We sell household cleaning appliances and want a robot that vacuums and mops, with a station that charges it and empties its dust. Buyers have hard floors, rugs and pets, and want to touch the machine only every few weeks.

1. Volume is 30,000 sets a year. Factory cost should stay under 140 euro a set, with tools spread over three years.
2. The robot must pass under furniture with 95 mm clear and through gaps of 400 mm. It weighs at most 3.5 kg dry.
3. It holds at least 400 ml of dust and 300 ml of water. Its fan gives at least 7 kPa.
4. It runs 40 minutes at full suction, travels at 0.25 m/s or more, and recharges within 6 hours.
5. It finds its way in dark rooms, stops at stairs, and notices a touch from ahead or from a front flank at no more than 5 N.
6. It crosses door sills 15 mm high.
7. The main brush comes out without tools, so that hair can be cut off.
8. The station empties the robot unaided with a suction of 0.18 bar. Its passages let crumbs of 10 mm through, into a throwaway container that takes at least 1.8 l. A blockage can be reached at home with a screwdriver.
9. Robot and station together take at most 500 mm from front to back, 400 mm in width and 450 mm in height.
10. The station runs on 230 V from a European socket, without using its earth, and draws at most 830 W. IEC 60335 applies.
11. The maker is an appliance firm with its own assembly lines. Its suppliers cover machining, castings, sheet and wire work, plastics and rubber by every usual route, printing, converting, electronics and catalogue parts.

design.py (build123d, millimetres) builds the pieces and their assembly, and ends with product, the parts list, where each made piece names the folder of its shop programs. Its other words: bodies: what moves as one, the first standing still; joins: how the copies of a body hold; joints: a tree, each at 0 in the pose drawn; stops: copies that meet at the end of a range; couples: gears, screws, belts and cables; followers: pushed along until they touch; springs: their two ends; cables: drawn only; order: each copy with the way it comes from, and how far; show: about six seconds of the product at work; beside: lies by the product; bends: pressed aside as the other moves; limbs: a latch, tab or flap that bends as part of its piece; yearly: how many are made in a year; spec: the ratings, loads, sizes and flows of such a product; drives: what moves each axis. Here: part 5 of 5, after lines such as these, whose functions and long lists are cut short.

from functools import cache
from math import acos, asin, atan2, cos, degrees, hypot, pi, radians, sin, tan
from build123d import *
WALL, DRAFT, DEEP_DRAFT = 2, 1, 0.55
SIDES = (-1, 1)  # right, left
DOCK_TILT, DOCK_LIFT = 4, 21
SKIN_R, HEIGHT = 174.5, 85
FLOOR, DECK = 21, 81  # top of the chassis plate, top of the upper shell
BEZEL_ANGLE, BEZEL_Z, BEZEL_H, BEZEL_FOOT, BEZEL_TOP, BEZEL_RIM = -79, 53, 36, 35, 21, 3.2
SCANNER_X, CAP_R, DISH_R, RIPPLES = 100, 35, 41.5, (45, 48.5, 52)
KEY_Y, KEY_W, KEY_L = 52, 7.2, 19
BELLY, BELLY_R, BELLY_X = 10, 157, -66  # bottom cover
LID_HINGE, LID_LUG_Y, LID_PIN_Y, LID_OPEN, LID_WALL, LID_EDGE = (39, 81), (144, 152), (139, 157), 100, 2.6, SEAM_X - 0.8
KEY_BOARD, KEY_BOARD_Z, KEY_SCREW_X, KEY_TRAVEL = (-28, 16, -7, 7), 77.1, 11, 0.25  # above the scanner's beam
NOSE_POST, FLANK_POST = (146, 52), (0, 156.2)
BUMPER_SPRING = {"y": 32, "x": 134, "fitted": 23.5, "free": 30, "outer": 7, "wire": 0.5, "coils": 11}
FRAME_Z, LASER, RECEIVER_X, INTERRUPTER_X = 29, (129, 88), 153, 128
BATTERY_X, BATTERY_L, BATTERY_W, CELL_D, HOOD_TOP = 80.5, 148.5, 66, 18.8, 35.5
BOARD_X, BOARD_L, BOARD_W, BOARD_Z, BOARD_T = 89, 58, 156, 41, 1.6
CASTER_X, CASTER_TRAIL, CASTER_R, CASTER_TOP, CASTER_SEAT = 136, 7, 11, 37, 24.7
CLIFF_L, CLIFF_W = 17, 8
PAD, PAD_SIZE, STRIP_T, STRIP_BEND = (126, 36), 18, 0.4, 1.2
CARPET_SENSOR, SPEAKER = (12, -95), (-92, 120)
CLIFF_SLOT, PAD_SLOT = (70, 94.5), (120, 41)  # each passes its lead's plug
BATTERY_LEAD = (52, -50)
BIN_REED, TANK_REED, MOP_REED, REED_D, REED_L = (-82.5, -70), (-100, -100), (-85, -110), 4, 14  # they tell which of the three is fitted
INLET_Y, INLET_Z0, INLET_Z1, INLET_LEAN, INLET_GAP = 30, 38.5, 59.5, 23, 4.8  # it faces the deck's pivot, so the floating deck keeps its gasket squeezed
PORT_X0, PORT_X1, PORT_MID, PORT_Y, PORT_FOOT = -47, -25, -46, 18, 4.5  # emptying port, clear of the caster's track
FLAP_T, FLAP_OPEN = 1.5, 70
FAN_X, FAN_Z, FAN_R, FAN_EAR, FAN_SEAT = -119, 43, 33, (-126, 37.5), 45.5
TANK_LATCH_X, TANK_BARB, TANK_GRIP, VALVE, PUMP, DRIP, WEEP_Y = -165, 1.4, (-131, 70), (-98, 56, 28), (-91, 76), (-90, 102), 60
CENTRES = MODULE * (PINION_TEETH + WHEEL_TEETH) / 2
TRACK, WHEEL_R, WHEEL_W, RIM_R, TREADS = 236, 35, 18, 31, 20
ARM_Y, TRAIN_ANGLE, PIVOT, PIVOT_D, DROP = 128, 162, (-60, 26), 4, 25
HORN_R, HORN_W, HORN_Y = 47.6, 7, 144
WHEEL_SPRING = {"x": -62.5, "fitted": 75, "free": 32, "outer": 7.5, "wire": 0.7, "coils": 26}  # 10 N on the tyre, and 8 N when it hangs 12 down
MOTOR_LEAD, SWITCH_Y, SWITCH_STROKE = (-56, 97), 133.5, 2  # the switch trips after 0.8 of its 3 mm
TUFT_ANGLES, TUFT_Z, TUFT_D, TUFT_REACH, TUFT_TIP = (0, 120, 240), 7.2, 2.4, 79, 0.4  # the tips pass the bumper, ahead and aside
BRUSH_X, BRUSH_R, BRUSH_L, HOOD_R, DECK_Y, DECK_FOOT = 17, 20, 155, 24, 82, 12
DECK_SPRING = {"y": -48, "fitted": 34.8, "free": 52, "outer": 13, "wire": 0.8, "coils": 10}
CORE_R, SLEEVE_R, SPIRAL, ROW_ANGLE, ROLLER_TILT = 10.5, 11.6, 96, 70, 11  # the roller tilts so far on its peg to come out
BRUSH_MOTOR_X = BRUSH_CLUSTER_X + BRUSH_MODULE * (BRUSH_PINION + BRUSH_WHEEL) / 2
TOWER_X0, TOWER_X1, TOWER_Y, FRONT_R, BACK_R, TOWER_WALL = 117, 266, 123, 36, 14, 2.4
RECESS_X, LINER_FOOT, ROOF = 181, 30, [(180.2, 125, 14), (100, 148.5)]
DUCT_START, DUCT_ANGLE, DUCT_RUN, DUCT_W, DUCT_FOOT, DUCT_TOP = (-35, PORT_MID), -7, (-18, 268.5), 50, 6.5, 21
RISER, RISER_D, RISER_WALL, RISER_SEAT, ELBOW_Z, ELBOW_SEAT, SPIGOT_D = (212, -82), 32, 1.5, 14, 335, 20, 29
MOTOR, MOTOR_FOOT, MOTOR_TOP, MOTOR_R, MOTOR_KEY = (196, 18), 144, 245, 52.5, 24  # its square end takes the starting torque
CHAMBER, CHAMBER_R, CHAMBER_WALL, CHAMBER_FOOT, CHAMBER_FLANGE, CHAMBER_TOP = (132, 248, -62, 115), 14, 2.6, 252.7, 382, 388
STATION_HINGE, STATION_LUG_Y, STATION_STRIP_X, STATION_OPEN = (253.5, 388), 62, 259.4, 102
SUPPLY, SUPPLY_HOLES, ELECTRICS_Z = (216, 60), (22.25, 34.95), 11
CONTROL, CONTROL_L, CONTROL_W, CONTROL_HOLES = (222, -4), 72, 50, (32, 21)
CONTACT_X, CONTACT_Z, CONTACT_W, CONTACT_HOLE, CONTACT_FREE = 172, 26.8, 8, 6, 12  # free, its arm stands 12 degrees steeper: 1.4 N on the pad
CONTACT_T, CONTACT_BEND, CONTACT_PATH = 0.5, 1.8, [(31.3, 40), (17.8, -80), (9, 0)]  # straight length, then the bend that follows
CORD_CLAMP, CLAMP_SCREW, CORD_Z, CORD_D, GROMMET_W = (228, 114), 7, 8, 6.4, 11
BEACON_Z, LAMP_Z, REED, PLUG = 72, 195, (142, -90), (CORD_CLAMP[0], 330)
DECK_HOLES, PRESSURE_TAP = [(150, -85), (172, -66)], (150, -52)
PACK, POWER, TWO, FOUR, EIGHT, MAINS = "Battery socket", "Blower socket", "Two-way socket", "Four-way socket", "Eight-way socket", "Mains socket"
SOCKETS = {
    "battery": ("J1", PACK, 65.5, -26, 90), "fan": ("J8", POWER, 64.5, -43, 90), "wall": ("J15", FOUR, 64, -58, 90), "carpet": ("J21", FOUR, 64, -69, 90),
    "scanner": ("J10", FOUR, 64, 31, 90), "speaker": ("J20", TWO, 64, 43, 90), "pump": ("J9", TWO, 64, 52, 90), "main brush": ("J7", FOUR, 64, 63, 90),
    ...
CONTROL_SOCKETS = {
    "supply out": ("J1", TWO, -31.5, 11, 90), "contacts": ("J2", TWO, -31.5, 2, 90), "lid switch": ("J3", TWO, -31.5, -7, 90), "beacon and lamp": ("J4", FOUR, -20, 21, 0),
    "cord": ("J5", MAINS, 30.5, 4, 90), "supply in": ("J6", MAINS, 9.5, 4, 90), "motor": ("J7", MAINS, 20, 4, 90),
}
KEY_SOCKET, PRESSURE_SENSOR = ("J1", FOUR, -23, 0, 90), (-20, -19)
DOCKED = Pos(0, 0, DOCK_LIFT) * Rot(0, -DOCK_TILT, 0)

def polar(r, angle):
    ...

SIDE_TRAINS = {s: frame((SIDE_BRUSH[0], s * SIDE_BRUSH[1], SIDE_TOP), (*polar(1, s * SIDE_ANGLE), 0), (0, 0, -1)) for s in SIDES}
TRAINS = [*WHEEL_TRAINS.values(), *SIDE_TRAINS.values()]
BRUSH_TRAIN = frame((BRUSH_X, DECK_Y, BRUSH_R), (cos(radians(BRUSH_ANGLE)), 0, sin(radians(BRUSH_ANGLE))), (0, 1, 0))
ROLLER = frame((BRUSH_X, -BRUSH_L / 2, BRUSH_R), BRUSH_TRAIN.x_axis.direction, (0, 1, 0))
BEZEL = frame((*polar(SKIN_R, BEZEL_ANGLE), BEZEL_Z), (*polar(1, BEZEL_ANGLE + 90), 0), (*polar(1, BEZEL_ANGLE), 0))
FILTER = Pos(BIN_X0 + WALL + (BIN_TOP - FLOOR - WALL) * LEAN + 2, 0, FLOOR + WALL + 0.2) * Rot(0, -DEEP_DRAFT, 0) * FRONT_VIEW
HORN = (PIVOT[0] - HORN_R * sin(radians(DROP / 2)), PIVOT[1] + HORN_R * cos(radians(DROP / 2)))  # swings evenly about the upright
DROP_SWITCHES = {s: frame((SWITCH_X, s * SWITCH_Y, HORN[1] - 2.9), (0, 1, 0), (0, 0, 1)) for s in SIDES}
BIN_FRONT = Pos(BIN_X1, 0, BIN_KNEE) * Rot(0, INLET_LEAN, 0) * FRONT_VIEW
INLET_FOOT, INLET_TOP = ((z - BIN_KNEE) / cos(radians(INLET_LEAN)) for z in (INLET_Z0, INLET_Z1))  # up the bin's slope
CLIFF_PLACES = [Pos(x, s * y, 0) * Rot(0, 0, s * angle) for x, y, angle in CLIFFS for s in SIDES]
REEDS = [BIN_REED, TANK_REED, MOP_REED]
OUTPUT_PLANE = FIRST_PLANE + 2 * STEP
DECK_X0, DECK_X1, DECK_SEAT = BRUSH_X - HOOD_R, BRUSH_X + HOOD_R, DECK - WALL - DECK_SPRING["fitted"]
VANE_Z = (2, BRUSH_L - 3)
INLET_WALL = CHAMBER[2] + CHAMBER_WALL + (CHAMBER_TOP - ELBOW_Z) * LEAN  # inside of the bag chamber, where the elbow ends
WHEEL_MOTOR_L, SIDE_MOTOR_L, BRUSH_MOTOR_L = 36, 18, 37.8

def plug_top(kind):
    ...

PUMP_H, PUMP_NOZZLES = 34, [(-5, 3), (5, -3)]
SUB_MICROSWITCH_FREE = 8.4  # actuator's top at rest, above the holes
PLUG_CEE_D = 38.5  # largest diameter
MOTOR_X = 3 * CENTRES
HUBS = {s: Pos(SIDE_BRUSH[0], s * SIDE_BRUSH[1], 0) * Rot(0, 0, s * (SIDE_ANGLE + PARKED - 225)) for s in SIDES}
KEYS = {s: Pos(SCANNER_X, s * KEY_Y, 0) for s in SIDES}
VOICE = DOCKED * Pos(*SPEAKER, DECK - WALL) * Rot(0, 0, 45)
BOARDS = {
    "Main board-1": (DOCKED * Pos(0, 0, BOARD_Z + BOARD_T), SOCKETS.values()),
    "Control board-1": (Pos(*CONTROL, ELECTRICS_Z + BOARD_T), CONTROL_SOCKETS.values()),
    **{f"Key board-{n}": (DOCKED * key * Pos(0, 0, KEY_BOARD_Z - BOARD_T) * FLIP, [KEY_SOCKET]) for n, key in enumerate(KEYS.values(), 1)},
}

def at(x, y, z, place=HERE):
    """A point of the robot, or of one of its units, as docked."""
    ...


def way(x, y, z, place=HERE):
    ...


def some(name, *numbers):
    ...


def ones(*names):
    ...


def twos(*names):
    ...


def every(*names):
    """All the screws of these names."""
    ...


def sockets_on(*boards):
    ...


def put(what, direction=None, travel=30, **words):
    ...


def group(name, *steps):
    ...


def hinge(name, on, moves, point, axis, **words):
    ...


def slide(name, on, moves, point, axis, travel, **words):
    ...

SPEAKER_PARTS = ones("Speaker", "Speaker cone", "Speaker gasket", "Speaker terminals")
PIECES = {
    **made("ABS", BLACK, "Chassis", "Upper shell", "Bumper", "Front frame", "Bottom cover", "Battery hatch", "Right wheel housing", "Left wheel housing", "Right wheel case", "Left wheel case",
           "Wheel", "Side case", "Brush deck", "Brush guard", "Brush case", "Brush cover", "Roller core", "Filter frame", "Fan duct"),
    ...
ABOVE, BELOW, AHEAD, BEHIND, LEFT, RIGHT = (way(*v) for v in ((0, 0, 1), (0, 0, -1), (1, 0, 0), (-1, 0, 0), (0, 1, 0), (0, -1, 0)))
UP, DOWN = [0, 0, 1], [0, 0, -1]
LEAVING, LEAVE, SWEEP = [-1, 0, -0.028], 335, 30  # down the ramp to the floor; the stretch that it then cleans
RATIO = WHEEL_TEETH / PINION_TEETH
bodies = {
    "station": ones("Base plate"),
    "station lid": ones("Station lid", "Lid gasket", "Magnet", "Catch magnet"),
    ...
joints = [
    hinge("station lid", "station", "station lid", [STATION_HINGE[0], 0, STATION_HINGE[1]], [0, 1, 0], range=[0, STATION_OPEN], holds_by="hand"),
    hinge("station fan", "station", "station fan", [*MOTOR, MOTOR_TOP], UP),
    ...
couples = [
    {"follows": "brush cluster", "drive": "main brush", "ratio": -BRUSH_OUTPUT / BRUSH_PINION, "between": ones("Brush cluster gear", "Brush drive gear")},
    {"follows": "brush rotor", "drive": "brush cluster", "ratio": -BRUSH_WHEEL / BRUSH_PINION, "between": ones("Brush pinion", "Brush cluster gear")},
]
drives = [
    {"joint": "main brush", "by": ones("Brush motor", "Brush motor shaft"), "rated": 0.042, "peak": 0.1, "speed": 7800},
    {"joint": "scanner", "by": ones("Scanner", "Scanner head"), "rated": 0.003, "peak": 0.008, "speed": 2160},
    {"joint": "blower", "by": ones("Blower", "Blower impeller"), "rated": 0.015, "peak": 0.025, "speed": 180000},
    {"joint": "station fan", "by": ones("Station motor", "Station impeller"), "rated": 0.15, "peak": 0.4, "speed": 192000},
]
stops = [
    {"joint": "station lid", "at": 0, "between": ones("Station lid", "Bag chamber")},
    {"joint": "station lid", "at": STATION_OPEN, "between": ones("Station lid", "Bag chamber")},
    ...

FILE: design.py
joins = [[f"{a}-1", f"{b}-1", how] for a, b, how in [
    ("Floor duct", "Base plate", "weld"), ("Intake lip", "Floor duct", "press"), ("Duct gasket", "Duct cover", "glue"), ("Riser", "Elbow", "glue"), ("Elbow", "Bag chamber", "glue"), ("Nose liner", "Lower tower", "glue"),
    ("Beacon", "Nose liner", "glue"), ("Lamp", "Lower tower", "glue"), ("Exhaust filter", "Lower tower", "glue"),
    ("Bag seal", "Bag chamber", "glue"), ("Keeper", "Bag chamber", "glue"), ("Riser seal", "Floor duct", "press"), ("Catch magnet", "Station lid", "glue"),
    ("Chamber seal", "Bag chamber", "glue"), ("Motor filter", "Bag chamber", "rests"), ("Dust bag", "Bag chamber", "rests"), ("Lid switch", "Bag chamber", "glue"),
    ("Lid gasket", "Station lid", "glue"), ("Magnet", "Station lid", "glue"), ("Lid magnet", "Upper shell", "glue"), ("Laser window", "Front window", "glue"),
    ("Scanner cap", "Front panel", "snap"), ("Speaker gasket", "Upper shell", "glue"), ("Laser window", "Bumper", "glue"), ("Front window", "Bumper", "glue"), ("Bezel", "Bumper", "glue"),
    ("Side window", "Bezel", "glue"), ("Wall sensor", "Side window", "glue"), ("Receiver", "Front frame", "glue"), ("Carpet sensor", "Bottom cover", "glue"), ("Battery pad", "Chassis", "glue"),
    ("Caster pin", "Caster fork", "press"), ("Brush guard", "Brush deck", "snap"), ("Guard blade", "Brush guard", "overmould"), ("Brush pinion", "Brush motor shaft", "press"),
    ("Brush gear pin", "Brush case", "press"), ("Outer ring", "Brush case", "glue"), ("Inner ring", "Brush drive gear", "press"), ("Roller vanes", "Roller core", "glue"),
    ("Bin lid", "Bin", "snap"), ("Inlet gasket", "Bin", "glue"), ("Inlet flap", "Bin", "glue"), ("Emptying flap", "Bin", "glue"), ("Fan gasket", "Fan duct", "glue"), ("Blower seal", "Blower", "glue"),
    ("Exhaust sleeve", "Blower", "press"), ("Tank floor", "Tank", "weld"), ("Tank floor", "Chassis", "snap"), ("Filler plug", "Tank", "snap"), ("Duckbill", "Tank", "press"),
    ("Bin gasket", "Bin lid", "glue"), ("Filter gasket", "Fine filter", "glue"), ("Flap plate", "Emptying flap", "glue"), ("Presence magnet", "Bin", "glue"), ("Mop magnet", "Mop holder", "glue"),
    ("Mop cloth", "Mop holder", "glue")]]  # only the hook tape is glued on; the cloth peels off it for washing
joins += [["Outer ring-2", "Roller core-1", "glue"], ["Inner ring-2", "Roller cap-1", "press"], ["Lid magnet-2", "Lid-1", "glue"], ["Presence magnet-2", "Tank floor-1", "glue"]]
joins += [[copy, f"{on}-1", how] for many, on, how in [
    (some("Foot", 1, 2, 3, 4), "Base plate", "glue"), (twos("Station hinge pin"), "Bag chamber", "press"), (twos("Lid pin"), "Upper shell", "press"), (twos("Line laser"), "Front frame", "glue"),
    (twos("Interrupter"), "Front frame", "glue"), (some("Presence switch", 1, 2, 3), "Chassis", "glue"),
    (some("Cliff sensor", 1, 2, 3, 4), "Bottom cover", "glue"), (twos("Charging pad"), "Bottom cover", "glue"),
    (some("Bristle row", 1, 2, 3), "Roller vanes", "glue")] for copy in many]  # the dovetail holds each strip; glue only keeps it from creeping along
joins += [[copy, board, "solder"] for board in BOARDS for copy in sockets_on(board)]
springs = [{"copy": "Deck spring-1", "from": ["deck", at(BRUSH_X, DECK_SPRING["y"], DECK_SEAT)], "to": ["robot", at(BRUSH_X, DECK_SPRING["y"], DECK - WALL)]}]
followers, side_steps = [], []


def gear_train(k, name, on, output, shaft, axis):
    """Adds train k of TRAINS, from its output gear back to the motor's shaft; it runs freely once the robot has left the station."""
    chain = [(name, output), (f"{name} second gear", f"Cluster gear-{2 * k + 2}"), (f"{name} first gear", f"Cluster gear-{2 * k + 1}"), (f"{name} rotor", f"Motor pinion-{k + 1}")]
    for stage, (body, gear) in enumerate(chain):
        bodies.setdefault(body, []).append(gear)
        joints.append(hinge(body, on, body, at(stage * CENTRES, 0, OUTPUT_PLANE - stage * 3, TRAINS[k]), axis, **({} if stage else {"after": {"travel.slide": LEAVE}})))
        if stage:
            couples.append({"follows": body, "drive": chain[stage - 1][0], "ratio": -RATIO, "between": [gear, chain[stage - 1][1]]})
    bodies[f"{name} rotor"].append(shaft)
    joins.append([f"Motor pinion-{k + 1}", shaft, "press"])


def train_steps(k, case, motor, pins_):
    inward, outward = way(0, 0, -1, TRAINS[k]), way(0, 0, 1, TRAINS[k])
    joins.extend([pin, case, "press"] for pin in pins_)
    return [put(case), put(motor, inward), put(some("Motor screw", 2 * k + 1, 2 * k + 2), outward), put(f"Motor pinion-{k + 1}", outward), put(pins_, outward),
            put(f"Cluster gear-{2 * k + 1}", outward), put(f"Cluster gear-{2 * k + 2}", outward)]


for n, (s, side) in enumerate(zip(SIDES, ("right", "left")), 1):
    own = lambda *names: [f"{name}-{n}" for name in names]
    housing, case, cover, catch = (f"{side.title()} {name}-1" for name in ("wheel housing", "wheel case", "wheel cover", "mop catch"))
    arm, wheel, brush, outward, inward = f"{side} arm", f"{side} wheel", f"{side} side brush", way(0, s, 0), way(0, -s, 0)
    pivot, gear_pins, arm_screws, tufts = at(PIVOT[0], s * ARM_Y, PIVOT[1]), some("Gear pin", 2 * n - 1, 2 * n), some("Arm screw", *range(3 * n - 2, 3 * n + 1)), some("Tuft", *range(3 * n - 2, 3 * n + 1))
    bodies[arm] = [case, cover, *own("Bush", "Wheel motor"), *gear_pins, *arm_screws, *some("Motor screw", 2 * n - 1, 2 * n)]
    bodies[wheel] = own("Wheel", "Tyre", "Wheel axle")
    bodies[brush] = own("Side brush hub", "Hub screw") + tufts
    bodies[f"{side} plunger"], bodies[f"{side} key"] = own("Drop plunger"), own("Key", "Switch button")
    joints += [hinge(f"{side} suspension", "robot", arm, pivot, LEFT, range=[0, DROP], holds_by="load", lifted=True, after={"travel.slide": LEAVE}),
               slide(f"{side} drop switch", "robot", f"{side} plunger", at(-1.5, SUB_MICROSWITCH_FREE, 2.9, DROP_SWITCHES[s]), AHEAD, SWITCH_STROKE),
               slide(f"{side} key", "robot", f"{side} key", at(0, 0, HEIGHT, KEYS[s]), BELOW, KEY_TRAVEL)]
    gear_train(n - 1, wheel, arm, *own("Axle gear", "Wheel motor shaft"), LEFT)
    gear_train(n + 1, brush, "robot", *own("Side output gear", "Side motor shaft"), ABOVE)
    drives += [{"joint": wheel, "by": own("Wheel motor", "Wheel motor shaft"), "rated": 0.12, "peak": 0.4, "speed": 510},
               {"joint": brush, "by": own("Side motor", "Side motor shaft"), "rated": 0.04, "peak": 0.15, "speed": 780}]
    stops += [{"joint": f"{side} suspension", "at": end, "between": [case, housing]} for end in (0, DROP)]
    followers.append({"joint": f"{side} drop switch", "between": [*own("Drop plunger"), case], "toward": -1})
    springs += [{"copy": f"Wheel spring-{n}", "from": [arm, at(WHEEL_SPRING["x"], s * HORN_Y, HORN[1])], "to": ["robot", at(WHEEL_SPRING["x"] + WHEEL_SPRING["fitted"], s * HORN_Y, HORN[1])]},
                {"copy": f"Bumper spring-{n}", "from": ["robot", at(BUMPER_SPRING["x"], s * BUMPER_SPRING["y"], FLOOR + 3.6)],
                 "to": ["bumper", at(BUMPER_SPRING["x"] + BUMPER_SPRING["fitted"], s * BUMPER_SPRING["y"], FLOOR + 3.6)]}]
    joins += [[*own("Bush"), case, "press"], [*own("Tyre", "Wheel"), "overmould"], [*own("Wheel axle", "Wheel"), "press"], [*own("Axle gear", "Wheel axle"), "press"],
              [*own("Pivot pin"), housing, "press"], [*own("Drop switch"), housing, "glue"], [*own("Key switch", "Key board"), "solder"],
              ["Mop holder-1", catch, "stake"], [catch, "Chassis-1", "snap"], *[[*own("Side brush hub"), tuft, "overmould"] for tuft in tufts]]
    side_steps += [
        group(wheel, put(own("Wheel")), put(own("Tyre"), outward), put(own("Wheel axle"), inward, 45)),
        group(arm, *train_steps(n - 1, case, own("Wheel motor", "Wheel motor shaft"), gear_pins), put(own("Bush"), inward), put(f"@{wheel}", inward, 60), put(own("Axle gear"), outward),
              put(cover, outward), put(arm_screws, outward)),
        group(f"{side} module", put(housing), put(f"@{arm}", BELOW, 80, turn={"at": pivot, "axis": LEFT, "angle": DROP / 2}), put(own("Pivot pin"), outward, 70),
              put(own("Drop switch", "Drop plunger", "Drop terminals"), ABOVE), put(own("Wheel spring"), ABOVE)),
        group(f"{side} side drive", *train_steps(n + 1, *own("Side case"), own("Side motor", "Side motor shaft"), some("Gear pin", 2 * n + 3, 2 * n + 4, n + 8)),
              put(own("Side output gear"), BELOW), put(own("Side cover"), BELOW)),
        group(brush, put(own("Side brush hub")), *[put(tuft, way(*polar(1, angle), 0, HUBS[s])) for tuft, angle in zip(tufts, TUFT_ANGLES)]),
        group(f"{side} key board", put(own("Key board")), put(own("Key switch", "Switch button"), ABOVE), put(sockets_on(*own("Key board")), BELOW)),
    ]

BEZEL_OUT, BEZEL_IN = way(0, 0, 1, BEZEL), way(0, 0, -1, BEZEL)
order = [
    *side_steps,
    group("roller", put("Roller core-1"), put("Roller vanes-1", LEFT, 160), put(some("Bristle row", 1, 2, 3), LEFT, 160, lead=(VANE_Z[1] - VANE_Z[0]) * 360 / SPIRAL, at=at(0, 0, 0, ROLLER)),
          put(["Inner ring-2", "Outer ring-2"], RIGHT), put("Roller cap-1", RIGHT)),
    group("brush case", put("Brush case-1"), put(ones("Inner ring", "Outer ring"), LEFT), put(ones("Brush motor", "Brush motor shaft"), RIGHT), put(some("Motor screw", 9, 10), LEFT),
          put("Brush pinion-1", LEFT), put("Brush gear pin-1", LEFT)),
    group("deck", put("Brush deck-1"), put("@brush case", LEFT, 60), put(every("Brush case screw"), LEFT), put("Brush drive gear-1", LEFT), put("Brush cluster gear-1", LEFT),
          put("Brush cover-1", LEFT), put(every("Brush cover screw"), LEFT)),
    group("guard", put("Brush guard-1"), put("Guard blade-1", AHEAD, 8)),
    group("caster", put("Caster fork-1"), put("Caster roller-1", BELOW), put("Caster pin-1", LEFT)),
    group("duct", put("Fan duct-1"), put("Fan gasket-1", AHEAD)),
    group("blower", put(ones("Blower", "Blower impeller")), put("Blower seal-1", BELOW), put("Exhaust sleeve-1", RIGHT)),
    group("bumper", put("Bumper-1"), put("Front window-1", AHEAD, 60), put("Laser window-1", ABOVE), put("Bezel-1", BEZEL_OUT), put("Side window-1", BEZEL_OUT), put("Wall sensor-1", BEZEL_IN)),
    group("front frame", put("Front frame-1"), put(twos("Interrupter"), BELOW), put(twos("Line laser") + ones("Receiver"), ABOVE)),
    group("main board", put("Main board-1"), put(sockets_on("Main board-1"), ABOVE)),
    group("control board", put("Control board-1"), put(sockets_on("Control board-1"), UP)),
    group("lid", put("Lid-1"), put("Lid magnet-2", BELOW)),
    group("top", put("Upper shell-1"), put(SPEAKER_PARTS, BELOW), put(twos("Key") + ones("Lid magnet"), ABOVE), put("@lid", ABOVE), put("Lid pin-1", RIGHT), put("Lid pin-2", LEFT),
          put("Front panel-1", ABOVE), put(every("Panel screw"), BELOW), put("@right key board", BELOW), put("@left key board", BELOW), put(every("Key board screw"), BELOW), put("Scanner cap-1", ABOVE)),
    group("bottom", put("Bottom cover-1"), put(some("Cliff sensor", 1, 2, 3, 4) + ones("Carpet sensor"), ABOVE), put(twos("Charging pad"), BELOW)),
    group("filter", put("Filter frame-1"), *[put(copy, way(0, 0, -1, FILTER)) for copy in ones("Filter mesh", "Foam filter", "Fine filter", "Filter gasket")]),
    group("bin lid", put("Bin lid-1"), put("Bin gasket-1", BELOW)),
    group("bin", put("Bin-1"), put("Inlet gasket-1", AHEAD), put("Inlet flap-1", ABOVE, 50), put(ones("Emptying flap", "Presence magnet"), BELOW), put("Flap plate-1", BELOW),
          put("@filter", way(0, 1, 0, FILTER), 60), put("@bin lid", ABOVE)),
    group("tank", put("Tank-1"), put("Duckbill-1", path=[way(-10, 0, 0), way(0, 0, -20)]), put("Tank floor-1", BELOW), put("Presence magnet-2", BELOW), put("Filler plug-1", ABOVE)),
    group("mop", put("Mop holder-1"), put(ones("Right mop catch", "Left mop catch", "Mop magnet"), ABOVE), put("Mop cloth-1", BELOW)),
    # Every lead but those of the keys and the speaker is plugged while the top is off; these three are long enough for the top to be held 70 above its place
    group("robot", put("Chassis-1"), put(some("Presence switch", 1, 2, 3), ABOVE), put("@right side drive", ABOVE, 70), put("@left side drive", ABOVE, 70), put(every("Side drive screw"), BELOW),
          put("@right module", ABOVE, 90), put("@left module", ABOVE, 90), put(every("Housing screw"), BELOW),
          put("@duct", ABOVE, 70), put(every("Duct screw"), ABOVE, 70), put("@blower", ABOVE, 50), put(every("Blower screw"), ABOVE), put(ones("Pump", "Check valve"), ABOVE, 60),
          put(every("Pump screw"), ABOVE, 60),
          put("@bumper", ABOVE, 70), put(twos("Bumper spring"), ABOVE, 60), put("@front frame", ABOVE, 70), put(twos("Counterweight"), ABOVE, 60), put(twos("Frame screw"), ABOVE, 60),
          put("@caster", BELOW, 50), put("Caster washer-1", ABOVE, 50), put("Caster screw-1", ABOVE, 60),
          put("@main board", ABOVE, 50), put(every("Board screw"), ABOVE, 50), put("@deck", BELOW, 80), put("@bottom", BELOW), put(every("Cover screw"), BELOW),
          put(ones("Scanner", "Scanner head"), ABOVE, 40), put(every("Scanner screw"), ABOVE, 40), put("Deck spring-1", ABOVE, 50),
          put("@bin", ABOVE, 70), put("@top", ABOVE, 70), put(every("Shell screw"), BELOW, 80),
          put("@roller", turn={"at": at(0, 0, BRUSH_L - 2, ROLLER), "axis": AHEAD, "angle": ROLLER_TILT}, path=[way(0, *polar(-5.5, ROLLER_TILT / 2)), way(0, 0, -50)]), put("@guard", BELOW),
          put("Battery pad-1", BELOW, 40), put("Battery-1", BELOW, 40), put("Battery hatch-1", BELOW), put(every("Hatch screw"), BELOW),
          put("@right side brush", BELOW), put("@left side brush", BELOW), put(every("Hub screw"), BELOW),
          put("@tank", BEHIND, 90), put("@mop", BELOW)),
    group("ramp", put("Ramp-1"), put(twos("Charging contact"), DOWN, 45), put(every("Contact screw"), DOWN, 40)),
    group("liner", put("Nose liner-1"), put("Beacon-1", [1, 0, 0])),
    group("station lid", put("Station lid-1"), put(ones("Lid gasket", "Magnet", "Catch magnet"), DOWN)),
    group("chamber", put("Bag chamber-1"), put("Elbow-1", [0, -1, 0]), put(ones("Lid switch", "Chamber seal"), DOWN), put(ones("Keeper", "Bag seal"), UP, 80)),
    group("tower", put("Lower tower-1"), put("Lamp-1", [1, 0, 0], 10), put("Exhaust filter-1", DOWN, 135), put("@liner", DOWN, 150),
          put("Motor cup-1", UP, 100), put("Motor foot-1", UP, 100), put(ones("Station motor", "Station impeller"), UP, 100), put("Motor ring-1", UP), put("Motor cap-1", UP), put(every("Cap screw"), UP),
          put("Upper tower-1", UP, 100), put(every("Upper tower screw"), UP, 180), put("@chamber", UP, 150), put(every("Chamber screw"), UP, 150), put("Riser-1", DOWN, 320)),
    group("duct cover", put("Duct cover-1"), put("Duct gasket-1", UP)),
    put("Base plate-1"), put(some("Foot", 1, 2, 3, 4), DOWN), put("Floor duct-1", UP), put("Riser seal-1", UP), put("@duct cover", DOWN), put(every("Duct cover screw"), DOWN), put("@control board", UP),
    put(ones("Power supply", "Supply transformer", "Supply capacitors", "Supply connectors"), UP), put(every("Electrics screw"), UP),
    put(ones("Mains plug", "Plug pins", "Cord grommet"), UP), put("Cord clamp-1", UP), put(every("Clamp screw"), UP), put("@ramp", UP, 120), put(every("Ramp screw"), DOWN), put("Intake lip-1", UP),
    # The finished tower's leads and hose are plugged while it is held 130 above the base; their slack then hangs inside
    put("@tower", UP, 130), put(every("Tower screw"), DOWN, 130),
    put("Motor filter-1", UP, 150), put("Dust bag-1", UP, 140),
    put("@station lid", UP, turn={"at": [STATION_HINGE[0], 0, STATION_HINGE[1]], "axis": [0, 1, 0], "angle": 90}),
    *[put(f"Station hinge pin-{n}", path=[[0, 17 * s, 0], [4, 0, 0], [0, 0, 20]]) for n, s in enumerate(SIDES, 1)],
    put("@robot", LEAVING, LEAVE),
]


def lead(d, finish, *points):
    """A cable or hose; a point is a place and a heading, in the robot's frame unless its body is the station's."""
    placed = lambda place, heading, body="robot": [body, list(place), list(heading)] if body == "station" else [body, at(*place), way(*heading)]
    return {"d": d, "finish": finish, "through": [placed(*point) for point in points]}


def pair(d, *points, body="robot", starts=((), ())):
    """A black and a red core side by side; each may start from a way of its own."""
    shifted = lambda s, place, heading: (tuple(Vector(place) + Vector((1, 0, 0) if abs(heading[2]) > 0.7 else (0, 0, 1)) * s * (d / 2 + 0.1)), heading, body)
    return [lead(d, finish, *start, *[shifted(s, *point) for point in points]) for s, finish, start in zip(SIDES, (DARK, RED), starts)]


def from_board(name, dx=0, dy=0):
    _, kind, x, y, _ = SOCKETS[name]
    return (x + dx, y + dy, BOARD_Z + BOARD_T + plug_top(kind)), UP


def from_control(name, dy=0):
    _, kind, x, y, _ = CONTROL_SOCKETS[name]
    return (CONTROL[0] + x, CONTROL[1] + y + dy, ELECTRICS_Z + BOARD_T + plug_top(kind)), UP


def slack(x, y, step):
    """A lead hangs in the tower in two bends, 150 longer than its way."""
    r = abs(step) / 2
    return [((x, y, 105), UP), ((x, y + step / 2, 105 + r), (0, step, 0)), ((x, y + step, 105), DOWN), ((x, y + step, 60), DOWN), ((x, y + 1.5 * step, 60 - r), (0, step, 0)), ((x, y + 2 * step, 60), UP)]


def station_lead(d, finish, *points):
    return lead(d, finish, *[(*point, "station") for point in points])


def in_unit(place, x, y, z):
    return tuple((place * Pos(x, y, z)).position)


FORE, AFT, RED, BLUE, BROWN, DARK, HOSE = (1, 0, 0), (-1, 0, 0), "red plastic", "blue plastic", "brown plastic", "black plastic", "clear"
PAD_LEG = (PAD[0] - PAD_SIZE / 2 + STRIP_T / 2, PAD_SLOT[1], BELLY + 4.6)
PUMP_IN, PUMP_OUT = ((PUMP[0] + x, PUMP[1] + y, FLOOR + PUMP_H) for x, y in PUMP_NOZZLES)
# Robot rails. Battery, 14.4 V 9 A, through J1, a 10 A fuse and the power switch Q7, which the right key shuts and the controller holds: blower 4.5 A (own driver, J8), and on bridges
# that limit the current the main brush 2 A (U12, J7, two ways a pole), the wheels 0.6 A each (U3, U4, J3, J4, with encoder and drop switch) and the side brushes 0.36 A each
# (U10, U11, J5, J6); the brushes' shunts show a jam. 5 V 2 A from U5, fed by the switched battery or by the pads: scanner (J10), pump (Q6, J9) and speaker (U8, J20).
# 3.3 V 0.8 A from U6: processors, keys (J11, J12), interrupters and line lasers (J13, J14), cliff sensors (J18, J19), wall (J15) and carpet sensor (J21), receiver (J16), and the
# reed switches of bin, tank and mop (J22). The pads (J2, J17) feed the charger U9, 16.8 V 1.2 A, which watches the pack's thermistor and needs no controller. Either key, a drop
# switch or a cliff stops all motors. Station rails. 230 V through a 5 A fuse in the live core: motor 3.5 A (relay K1, whose coil runs through the lid switch) and the supply, whose
# 24 V 1.25 A feeds the relay, the contacts (transistor Q1, which K1's drive signal holds off), and through a 5 V regulator controller, pressure sensor, beacon and lamp.
cables = [
    *pair(2, from_board("battery"), ((52, -22, 69.5), AFT), ((33, -36, 65), (0, -1, 0)), ((42, -53, 66), (1, -0.2, 0)), ((*BATTERY_LEAD, 55), DOWN), ((*BATTERY_LEAD, BELLY + WALL + CELL_D + plug_top(PACK)), DOWN)),
    *pair(1.7, from_board("fan"), ((57, -64, 69), (-0.5, -1, 0)), ((15, -90.5, 70.5), AFT), ((-68, -90.5, 73), AFT), ((-92, -62, 73), (-0.2, 1, 0)), ((FAN_X + 13, -15.2, 73), (-0.65, 0.76, 0))),
    *pair(1.3, from_board("scanner"), ((64, 21, 58.5), (0.2, -1, 0)), ((SCANNER_X - 34, 10, 58.5), (0.2, -1, 0))),
    *pair(1.1, from_board("pump"), ((57, 76, 61), (-0.1, 1, 0)), ((53, 93, 61), (-0.5, 1, 0)), ((38, 101.5, 61), AFT), ((10, 101.5, 62), AFT), ((-22, 91, 72), AFT),
          ((-72, 91, 71), AFT), ((-88, 97, 58), DOWN), ((PUMP[0], PUMP[1] + 10.5, 44), (0, -1, 0))),
    *pair(1.1, from_board("speaker"), ((57, 70, 65), (-0.1, 1, 0)), ((53, 93, 65), (-0.5, 1, 0)), ((38, 101.5, 65), AFT), ((10, 101.5, 66), AFT), ((-22, 93, 74), AFT),
          ((-66, 92.5, 74), AFT), ((-80, 104, 67), (-0.5, 1, 0)), (in_unit(DOCKED.inverse() * VOICE, 0, -8.9, -3.9), UP)),
    lead(1.6, DARK, from_board("receiver"), ((116, 62, 60), (0.4, -1, 0)), ((138, 30, 54), (0.3, -1, -0.3)), ((RECEIVER_X - 5, 4, 44), (1, -0.5, 0))),
    lead(1.6, DARK, from_board("wall"), ((61, -95, 66), (0, -1, 0)), ((59, -128, 67), (0, -1, 0)), ((54, -150, 60), (-0.6, -0.7, -0.5)), ((39, -157, 51), (-1, -0.1, -0.2)),
         (in_unit(BEZEL, 0, -3, -6.2), (*polar(1, BEZEL_ANGLE), 0), "bumper")),
    lead(1.6, DARK, from_board("carpet"), ((42, -82, 60), (-1, -0.6, 0)), ((*CARPET_SENSOR, 42), DOWN), ((*CARPET_SENSOR, BELLY + 7.5), DOWN)),
    *[core for k, (x, y) in zip((1, 0, -1), REEDS) for core in pair(
        0.8, ((98, -84 + 1.4 * k, 61), (-1, -0.3, 0)), ((55, -89 + 1.4 * k, 62), AFT), ((20, -93.5 + k, 66), (-1, 0, 0.15)), ((-22, -93.5 + k, 71), AFT),
        ((-68, -93.5 + k, 71), AFT), ((-78, -93 + 1.4 * k, 58), DOWN), ((-78, -93 + 1.4 * k, 48), DOWN), (((x - 78) / 2, (y - 93) / 2, 41), (x + 78, y + 93, 0)), ((x, y, FLOOR + REED_L), DOWN),
        starts=([from_board("presence", dx=-3)], [from_board("presence", dx=1 - 2 * k)]))],
    lead(4, HOSE, ((VALVE[0] + 3, VALVE[1], FLOOR + 17), UP), ((VALVE[0] + 3, VALVE[1], PUMP_IN[2]), UP), ((-95.5, 67.5, 67), (0, 1, 0)), (PUMP_IN, DOWN)),
    lead(4, HOSE, (PUMP_OUT, UP), ((-88, 87.5, 68), (-0.1, 1, 0)), ((*DRIP, 54), DOWN), ((*DRIP, FLOOR + 7), DOWN)),
    station_lead(CORD_D, DARK, ((PLUG[0], PLUG[1] - 122, PLUG_CEE_D / 2), (0, -1, 0)), ((PLUG[0], 140, CORD_Z), (0, -1, 0)), ((PLUG[0], CORD_CLAMP[1] - 4, CORD_Z), (0, -1, 0))),

    *pair(1.2, from_control("lid switch"), *slack(195, -22, -16), ((182, -62, 130), (-0.2, -0.2, 1)), ((164, -74, 180), (-0.4, -0.3, 1)), ((*DECK_HOLES[0], 218), UP), ((*DECK_HOLES[0], 235), UP),
          ((*REED, CHAMBER_FLANGE - 19), UP), body="station"),
    station_lead(1.6, DARK, from_control("beacon and lamp", 1), *slack(208, 34, -16), ((RECESS_X + 10.1, 2, BEACON_Z), AFT)),
    *pair(1.2, from_control("beacon and lamp", -1), *slack(200, 12, -20), ((196, -34, 120), (-0.2, 0, 1)), ((172, -32, 165), (-1, 0, 0.8)), ((TOWER_X0 + 6.1, 0, LAMP_Z), AFT), body="station"),
    station_lead(3, HOSE, ((CONTROL[0] + PRESSURE_SENSOR[0], CONTROL[1] + PRESSURE_SENSOR[1], ELECTRICS_Z + BOARD_T), UP), *slack(216, -8, -22), ((200, -56, 130), (-0.3, -0.1, 1)), ((*DECK_HOLES[1], 205), UP),
                 ((*DECK_HOLES[1], 227), UP), ((164, -61, 237), (-1, 0.64, 0)), ((158, -57, 237), (-1, 0.64, 0)), ((*PRESSURE_TAP, CHAMBER_FOOT - 6), UP)),
]
for s, side, colour, core in zip(SIDES, ("right", "left"), (DARK, RED), (BROWN, BLUE)):
    out, sided = (0, s, 0), lambda x, y, z: (x, s * y, z)
    cables += [
        lead(3, DARK, from_board(f"{side} wheel"), (sided(58, 92, 70), (-1, s * 0.7, 0.2)), (sided(38, 101, 71.8), AFT), (sided(0, 97, 73), AFT),
             (sided(-44, MOTOR_LEAD[1], 76), AFT), (sided(-54, MOTOR_LEAD[1], 62.5), DOWN, f"{side} arm")),
        # The drop switch joins ways 7 and 8 of the wheel's plug, by its common and its middle terminal
        *[lead(1.1, finish, from_board(f"{side} wheel", dx=6 - k), (sided(55, 93, 68 + k * 0.6), (-1, s * 0.7, 0)), (sided(36, 102, 68.5 + k * 0.6), AFT), (sided(-15, 101.5, 71 + k * 0.6), AFT),
               (sided(-28 + k, 118, 72), out), (in_unit(DROP_SWITCHES[s], (k - 1) * 2.54, -5, 2.9), AFT)) for k, finish in zip(SIDES, (DARK, RED))],
        lead(2, DARK, from_board(f"{side} key"), (sided(106, 62, 58), (-0.6, s, 0)), (sided(90, 92, 57), AFT), (sided(74, 78, 58), (0, -s, 0)), (sided(76, 62, 58), (0.1, -s, 0)),
             (sided(SCANNER_X + KEY_SOCKET[2], KEY_Y, KEY_BOARD_Z - BOARD_T - plug_top(FOUR)), UP)),
        lead(1.4, colour, from_board(f"{side} pad"), (sided(118.5, 41.5, 56), FORE), (sided(123, PAD_SLOT[1], 50), DOWN), (sided(119, PAD_SLOT[1], 24), DOWN), (sided(*PAD_LEG), DOWN)),
        *pair(1.1, from_board(f"{side} front", dy=s * 2), (sided(116, 81, 60), (0.5, s, 0)), (sided(*LASER, FRAME_Z + WALL + 21), DOWN)),
        lead(1.4, DARK, from_board(f"{side} front", dy=-s * 2), (sided(121, 56, 57), (1, -s * 0.6, 0)), (sided(INTERRUPTER_X, NOSE_POST[1], 48), DOWN), (sided(INTERRUPTER_X, NOSE_POST[1], FRAME_Z + WALL), DOWN)),
        lead(1.6, DARK, from_board(f"{side} cliffs", dx=2), (sided(90, 86, 57), (-1, s * 0.5, 0)), (sided(CLIFF_SLOT[0] + 3, CLIFF_SLOT[1], 40), DOWN), (sided(CLIFF_SLOT[0] + 3, CLIFF_SLOT[1], FLOOR), DOWN),
             (sided(80, 94.5, 14.5), FORE), (sided(102, 94, 14.5), FORE), (sided(117, 70, 14.5), (0, -s, 0)), (sided(132, 52, 16), (1, -s * 0.4, 0)),
             (in_unit(CLIFF_PLACES[1 if s > 0 else 0], -CLIFF_W / 2, s * 5, 16.8), (1, -s * 0.3, 0))),
        lead(1.6, DARK, from_board(f"{side} cliffs", dx=-2), (sided(86, 84, 55), (-1, s * 0.5, 0)), (sided(CLIFF_SLOT[0] - 2, CLIFF_SLOT[1], 40), DOWN), (sided(CLIFF_SLOT[0] - 2, CLIFF_SLOT[1], FLOOR), DOWN),
             (sided(68, 102, 15), out), (in_unit(CLIFF_PLACES[3 if s > 0 else 2], -CLIFF_W / 2, 0, 16.8), (0.5, s * 0.87, 0))),
        # One core to each terminal of the brush motors; those of the left side brush change places in its plug, so that both sweep inward
        *[lead(1.2, finish, from_board(f"{side} side brush", dx=-s * k), (sided(80 + k, 100, 62), (-0.45, s, 0)), (sided(66 + k, 124, 65), (-0.5, s, 0)), (in_unit(SIDE_TRAINS[s], MOTOR_X, 7 * k, -SIDE_MOTOR_L), DOWN)) for k, finish in zip(SIDES, (DARK, RED))],
        lead(1.6, colour, from_board("main brush", dy=2 * s), ((53, 45, 68), (-0.3, -1, 0)), ((41 - 5 * s, 24 - 2 * s, 62), AFT), (in_unit(BRUSH_TRAIN, BRUSH_MOTOR_X, -9.1 * s, -BRUSH_MOTOR_L - 5), (0, 1, 0), "deck")),
        # Station: one core to each pole
        station_lead(2.2, core, ((PLUG[0] + 1.2 * s, CORD_CLAMP[1] - 4, CORD_Z), (0, -1, 0)), ((PLUG[0] + 1.2 * s, 101, 18), UP), ((PLUG[0] + 2 + 1.2 * s, 96, 40), (0, -0.6, 1)),
                     ((250, 40, 50 + 2 * s), (0.1, -1, 0)), from_control("cord", 3.96 * s)[:1] + (DOWN,)),
        station_lead(1.8, core, from_control("supply in", 3.96 * s), ((226 + 3 * s, 50, 46), (-0.1, 1, 0)), ((SUPPLY[0] + 3.96 * s, SUPPLY[1] + 35.1, ELECTRICS_Z + 11), DOWN)),
        station_lead(2.2, core, from_control("motor", 3.96 * s), *slack(238 + 1.5 * s, -14, 18), ((MOTOR[0] + 28, MOTOR[1] + 2.5 * s, 125), UP), ((MOTOR[0] + 28, MOTOR[1] + 2.5 * s, MOTOR_FOOT + 6.2), UP)),
        station_lead(1.6, colour, from_control("supply out", -s), ((202 + 2 * s, 16, 34 + s), (1, 0.7, 0)), ((SUPPLY[0] + 3.96 * s, SUPPLY[1] - 35.1, ELECTRICS_Z + 11), DOWN)),
        # Red, 24 V, goes to the left contact, which the robot's plus pad meets
        station_lead(1.4, colour, from_control("contacts", -s), ((186, 12 * s - 2, 26.5), (-0.2, s, 0)), ((CONTACT_X, s * PAD[1], CONTACT_Z + CONTACT_T / 2), AFT)),
    ]


def driven_back(distance):
    return {"travel.slide": distance, "right wheel": -degrees(distance / WHEEL_R), "left wheel": -degrees(distance / WHEEL_R), "caster roller": -degrees(distance / CASTER_R)}


RUNNING = {"main brush": 720, "scanner": 720, "blower": 1080, "right side brush": 720, "left side brush": -720, "inlet flap": 40}
show = [
    {"move": {"station fan": 720, "emptying flap": FLAP_OPEN}, "seconds": 0.7},
    {"move": {"emptying flap": 0}, "seconds": 0.2},
    {"move": {**driven_back(LEAVE), "scanner": 360}, "seconds": 1.5},
    {"move": {"travel.turn": DOCK_TILT}, "seconds": 0.3},
    {"move": {**driven_back(LEAVE - SWEEP), **RUNNING}, "seconds": 1.5, "steady": True},
    {"move": {"inlet flap": 0, "lid": LID_OPEN, "station lid": STATION_OPEN}, "seconds": 0.8},
    {"move": {"lid": 0, "station lid": 0, "travel.turn": 0}, "seconds": 0.8},
    {"move": driven_back(0), "seconds": 1.4},
]

product = {
    "name": "Robot vacuum and mop with emptying station",
    "yearly": 30000,
    "pieces": PIECES,
    "bodies": bodies,
    "joins": joins,
    "joints": joints,
    "stops": stops,
    "couples": couples,
    "followers": followers,
    "springs": springs,
    "bends": [[f"Charging contact-{n}", f"Charging pad-{n}"] for n in (1, 2)],
    "limbs": [
        {"name": "emptying flap", "of": "Emptying flap-1", "box": [[PORT_X0 - 1, PORT_MID - PORT_Y - 4, -1], [PORT_X1 + 4, PORT_MID + PORT_Y + 4, 3]], "at": at(PORT_X0 - 1, PORT_MID, FLOOR - FLAP_T / 2), "axis": LEFT,
         "range": [0, FLAP_OPEN], "with": ones("Flap plate")},
        {"name": "inlet flap", "of": "Inlet flap-1", "box": [[-INLET_Y - 4, INLET_FOOT - 4, -1], [INLET_Y + 4, INLET_TOP + 2, 2]], "at": at(0, INLET_TOP + 2, -WALL - 0.5, BIN_FRONT), "axis": LEFT, "range": [0, 45]},
    ],
    "drives": drives,
    "cables": cables,
    "beside": ones("Mains plug", "Plug pins"),
    "order": order,
    "show": show,
    "spec": {"grams": 3100 + 3300, "volts": 230, "watts": 830,
             # Port, intake and floor duct each have about the section of the riser, and pass crumbs of 10 mm.
             "flows": [{"of": "air", "bar": 0.18, "in": [*DUCT_START, 14], "out": [RISER[0], INLET_WALL - 4, ELBOW_Z], "bore": 10}]},
}
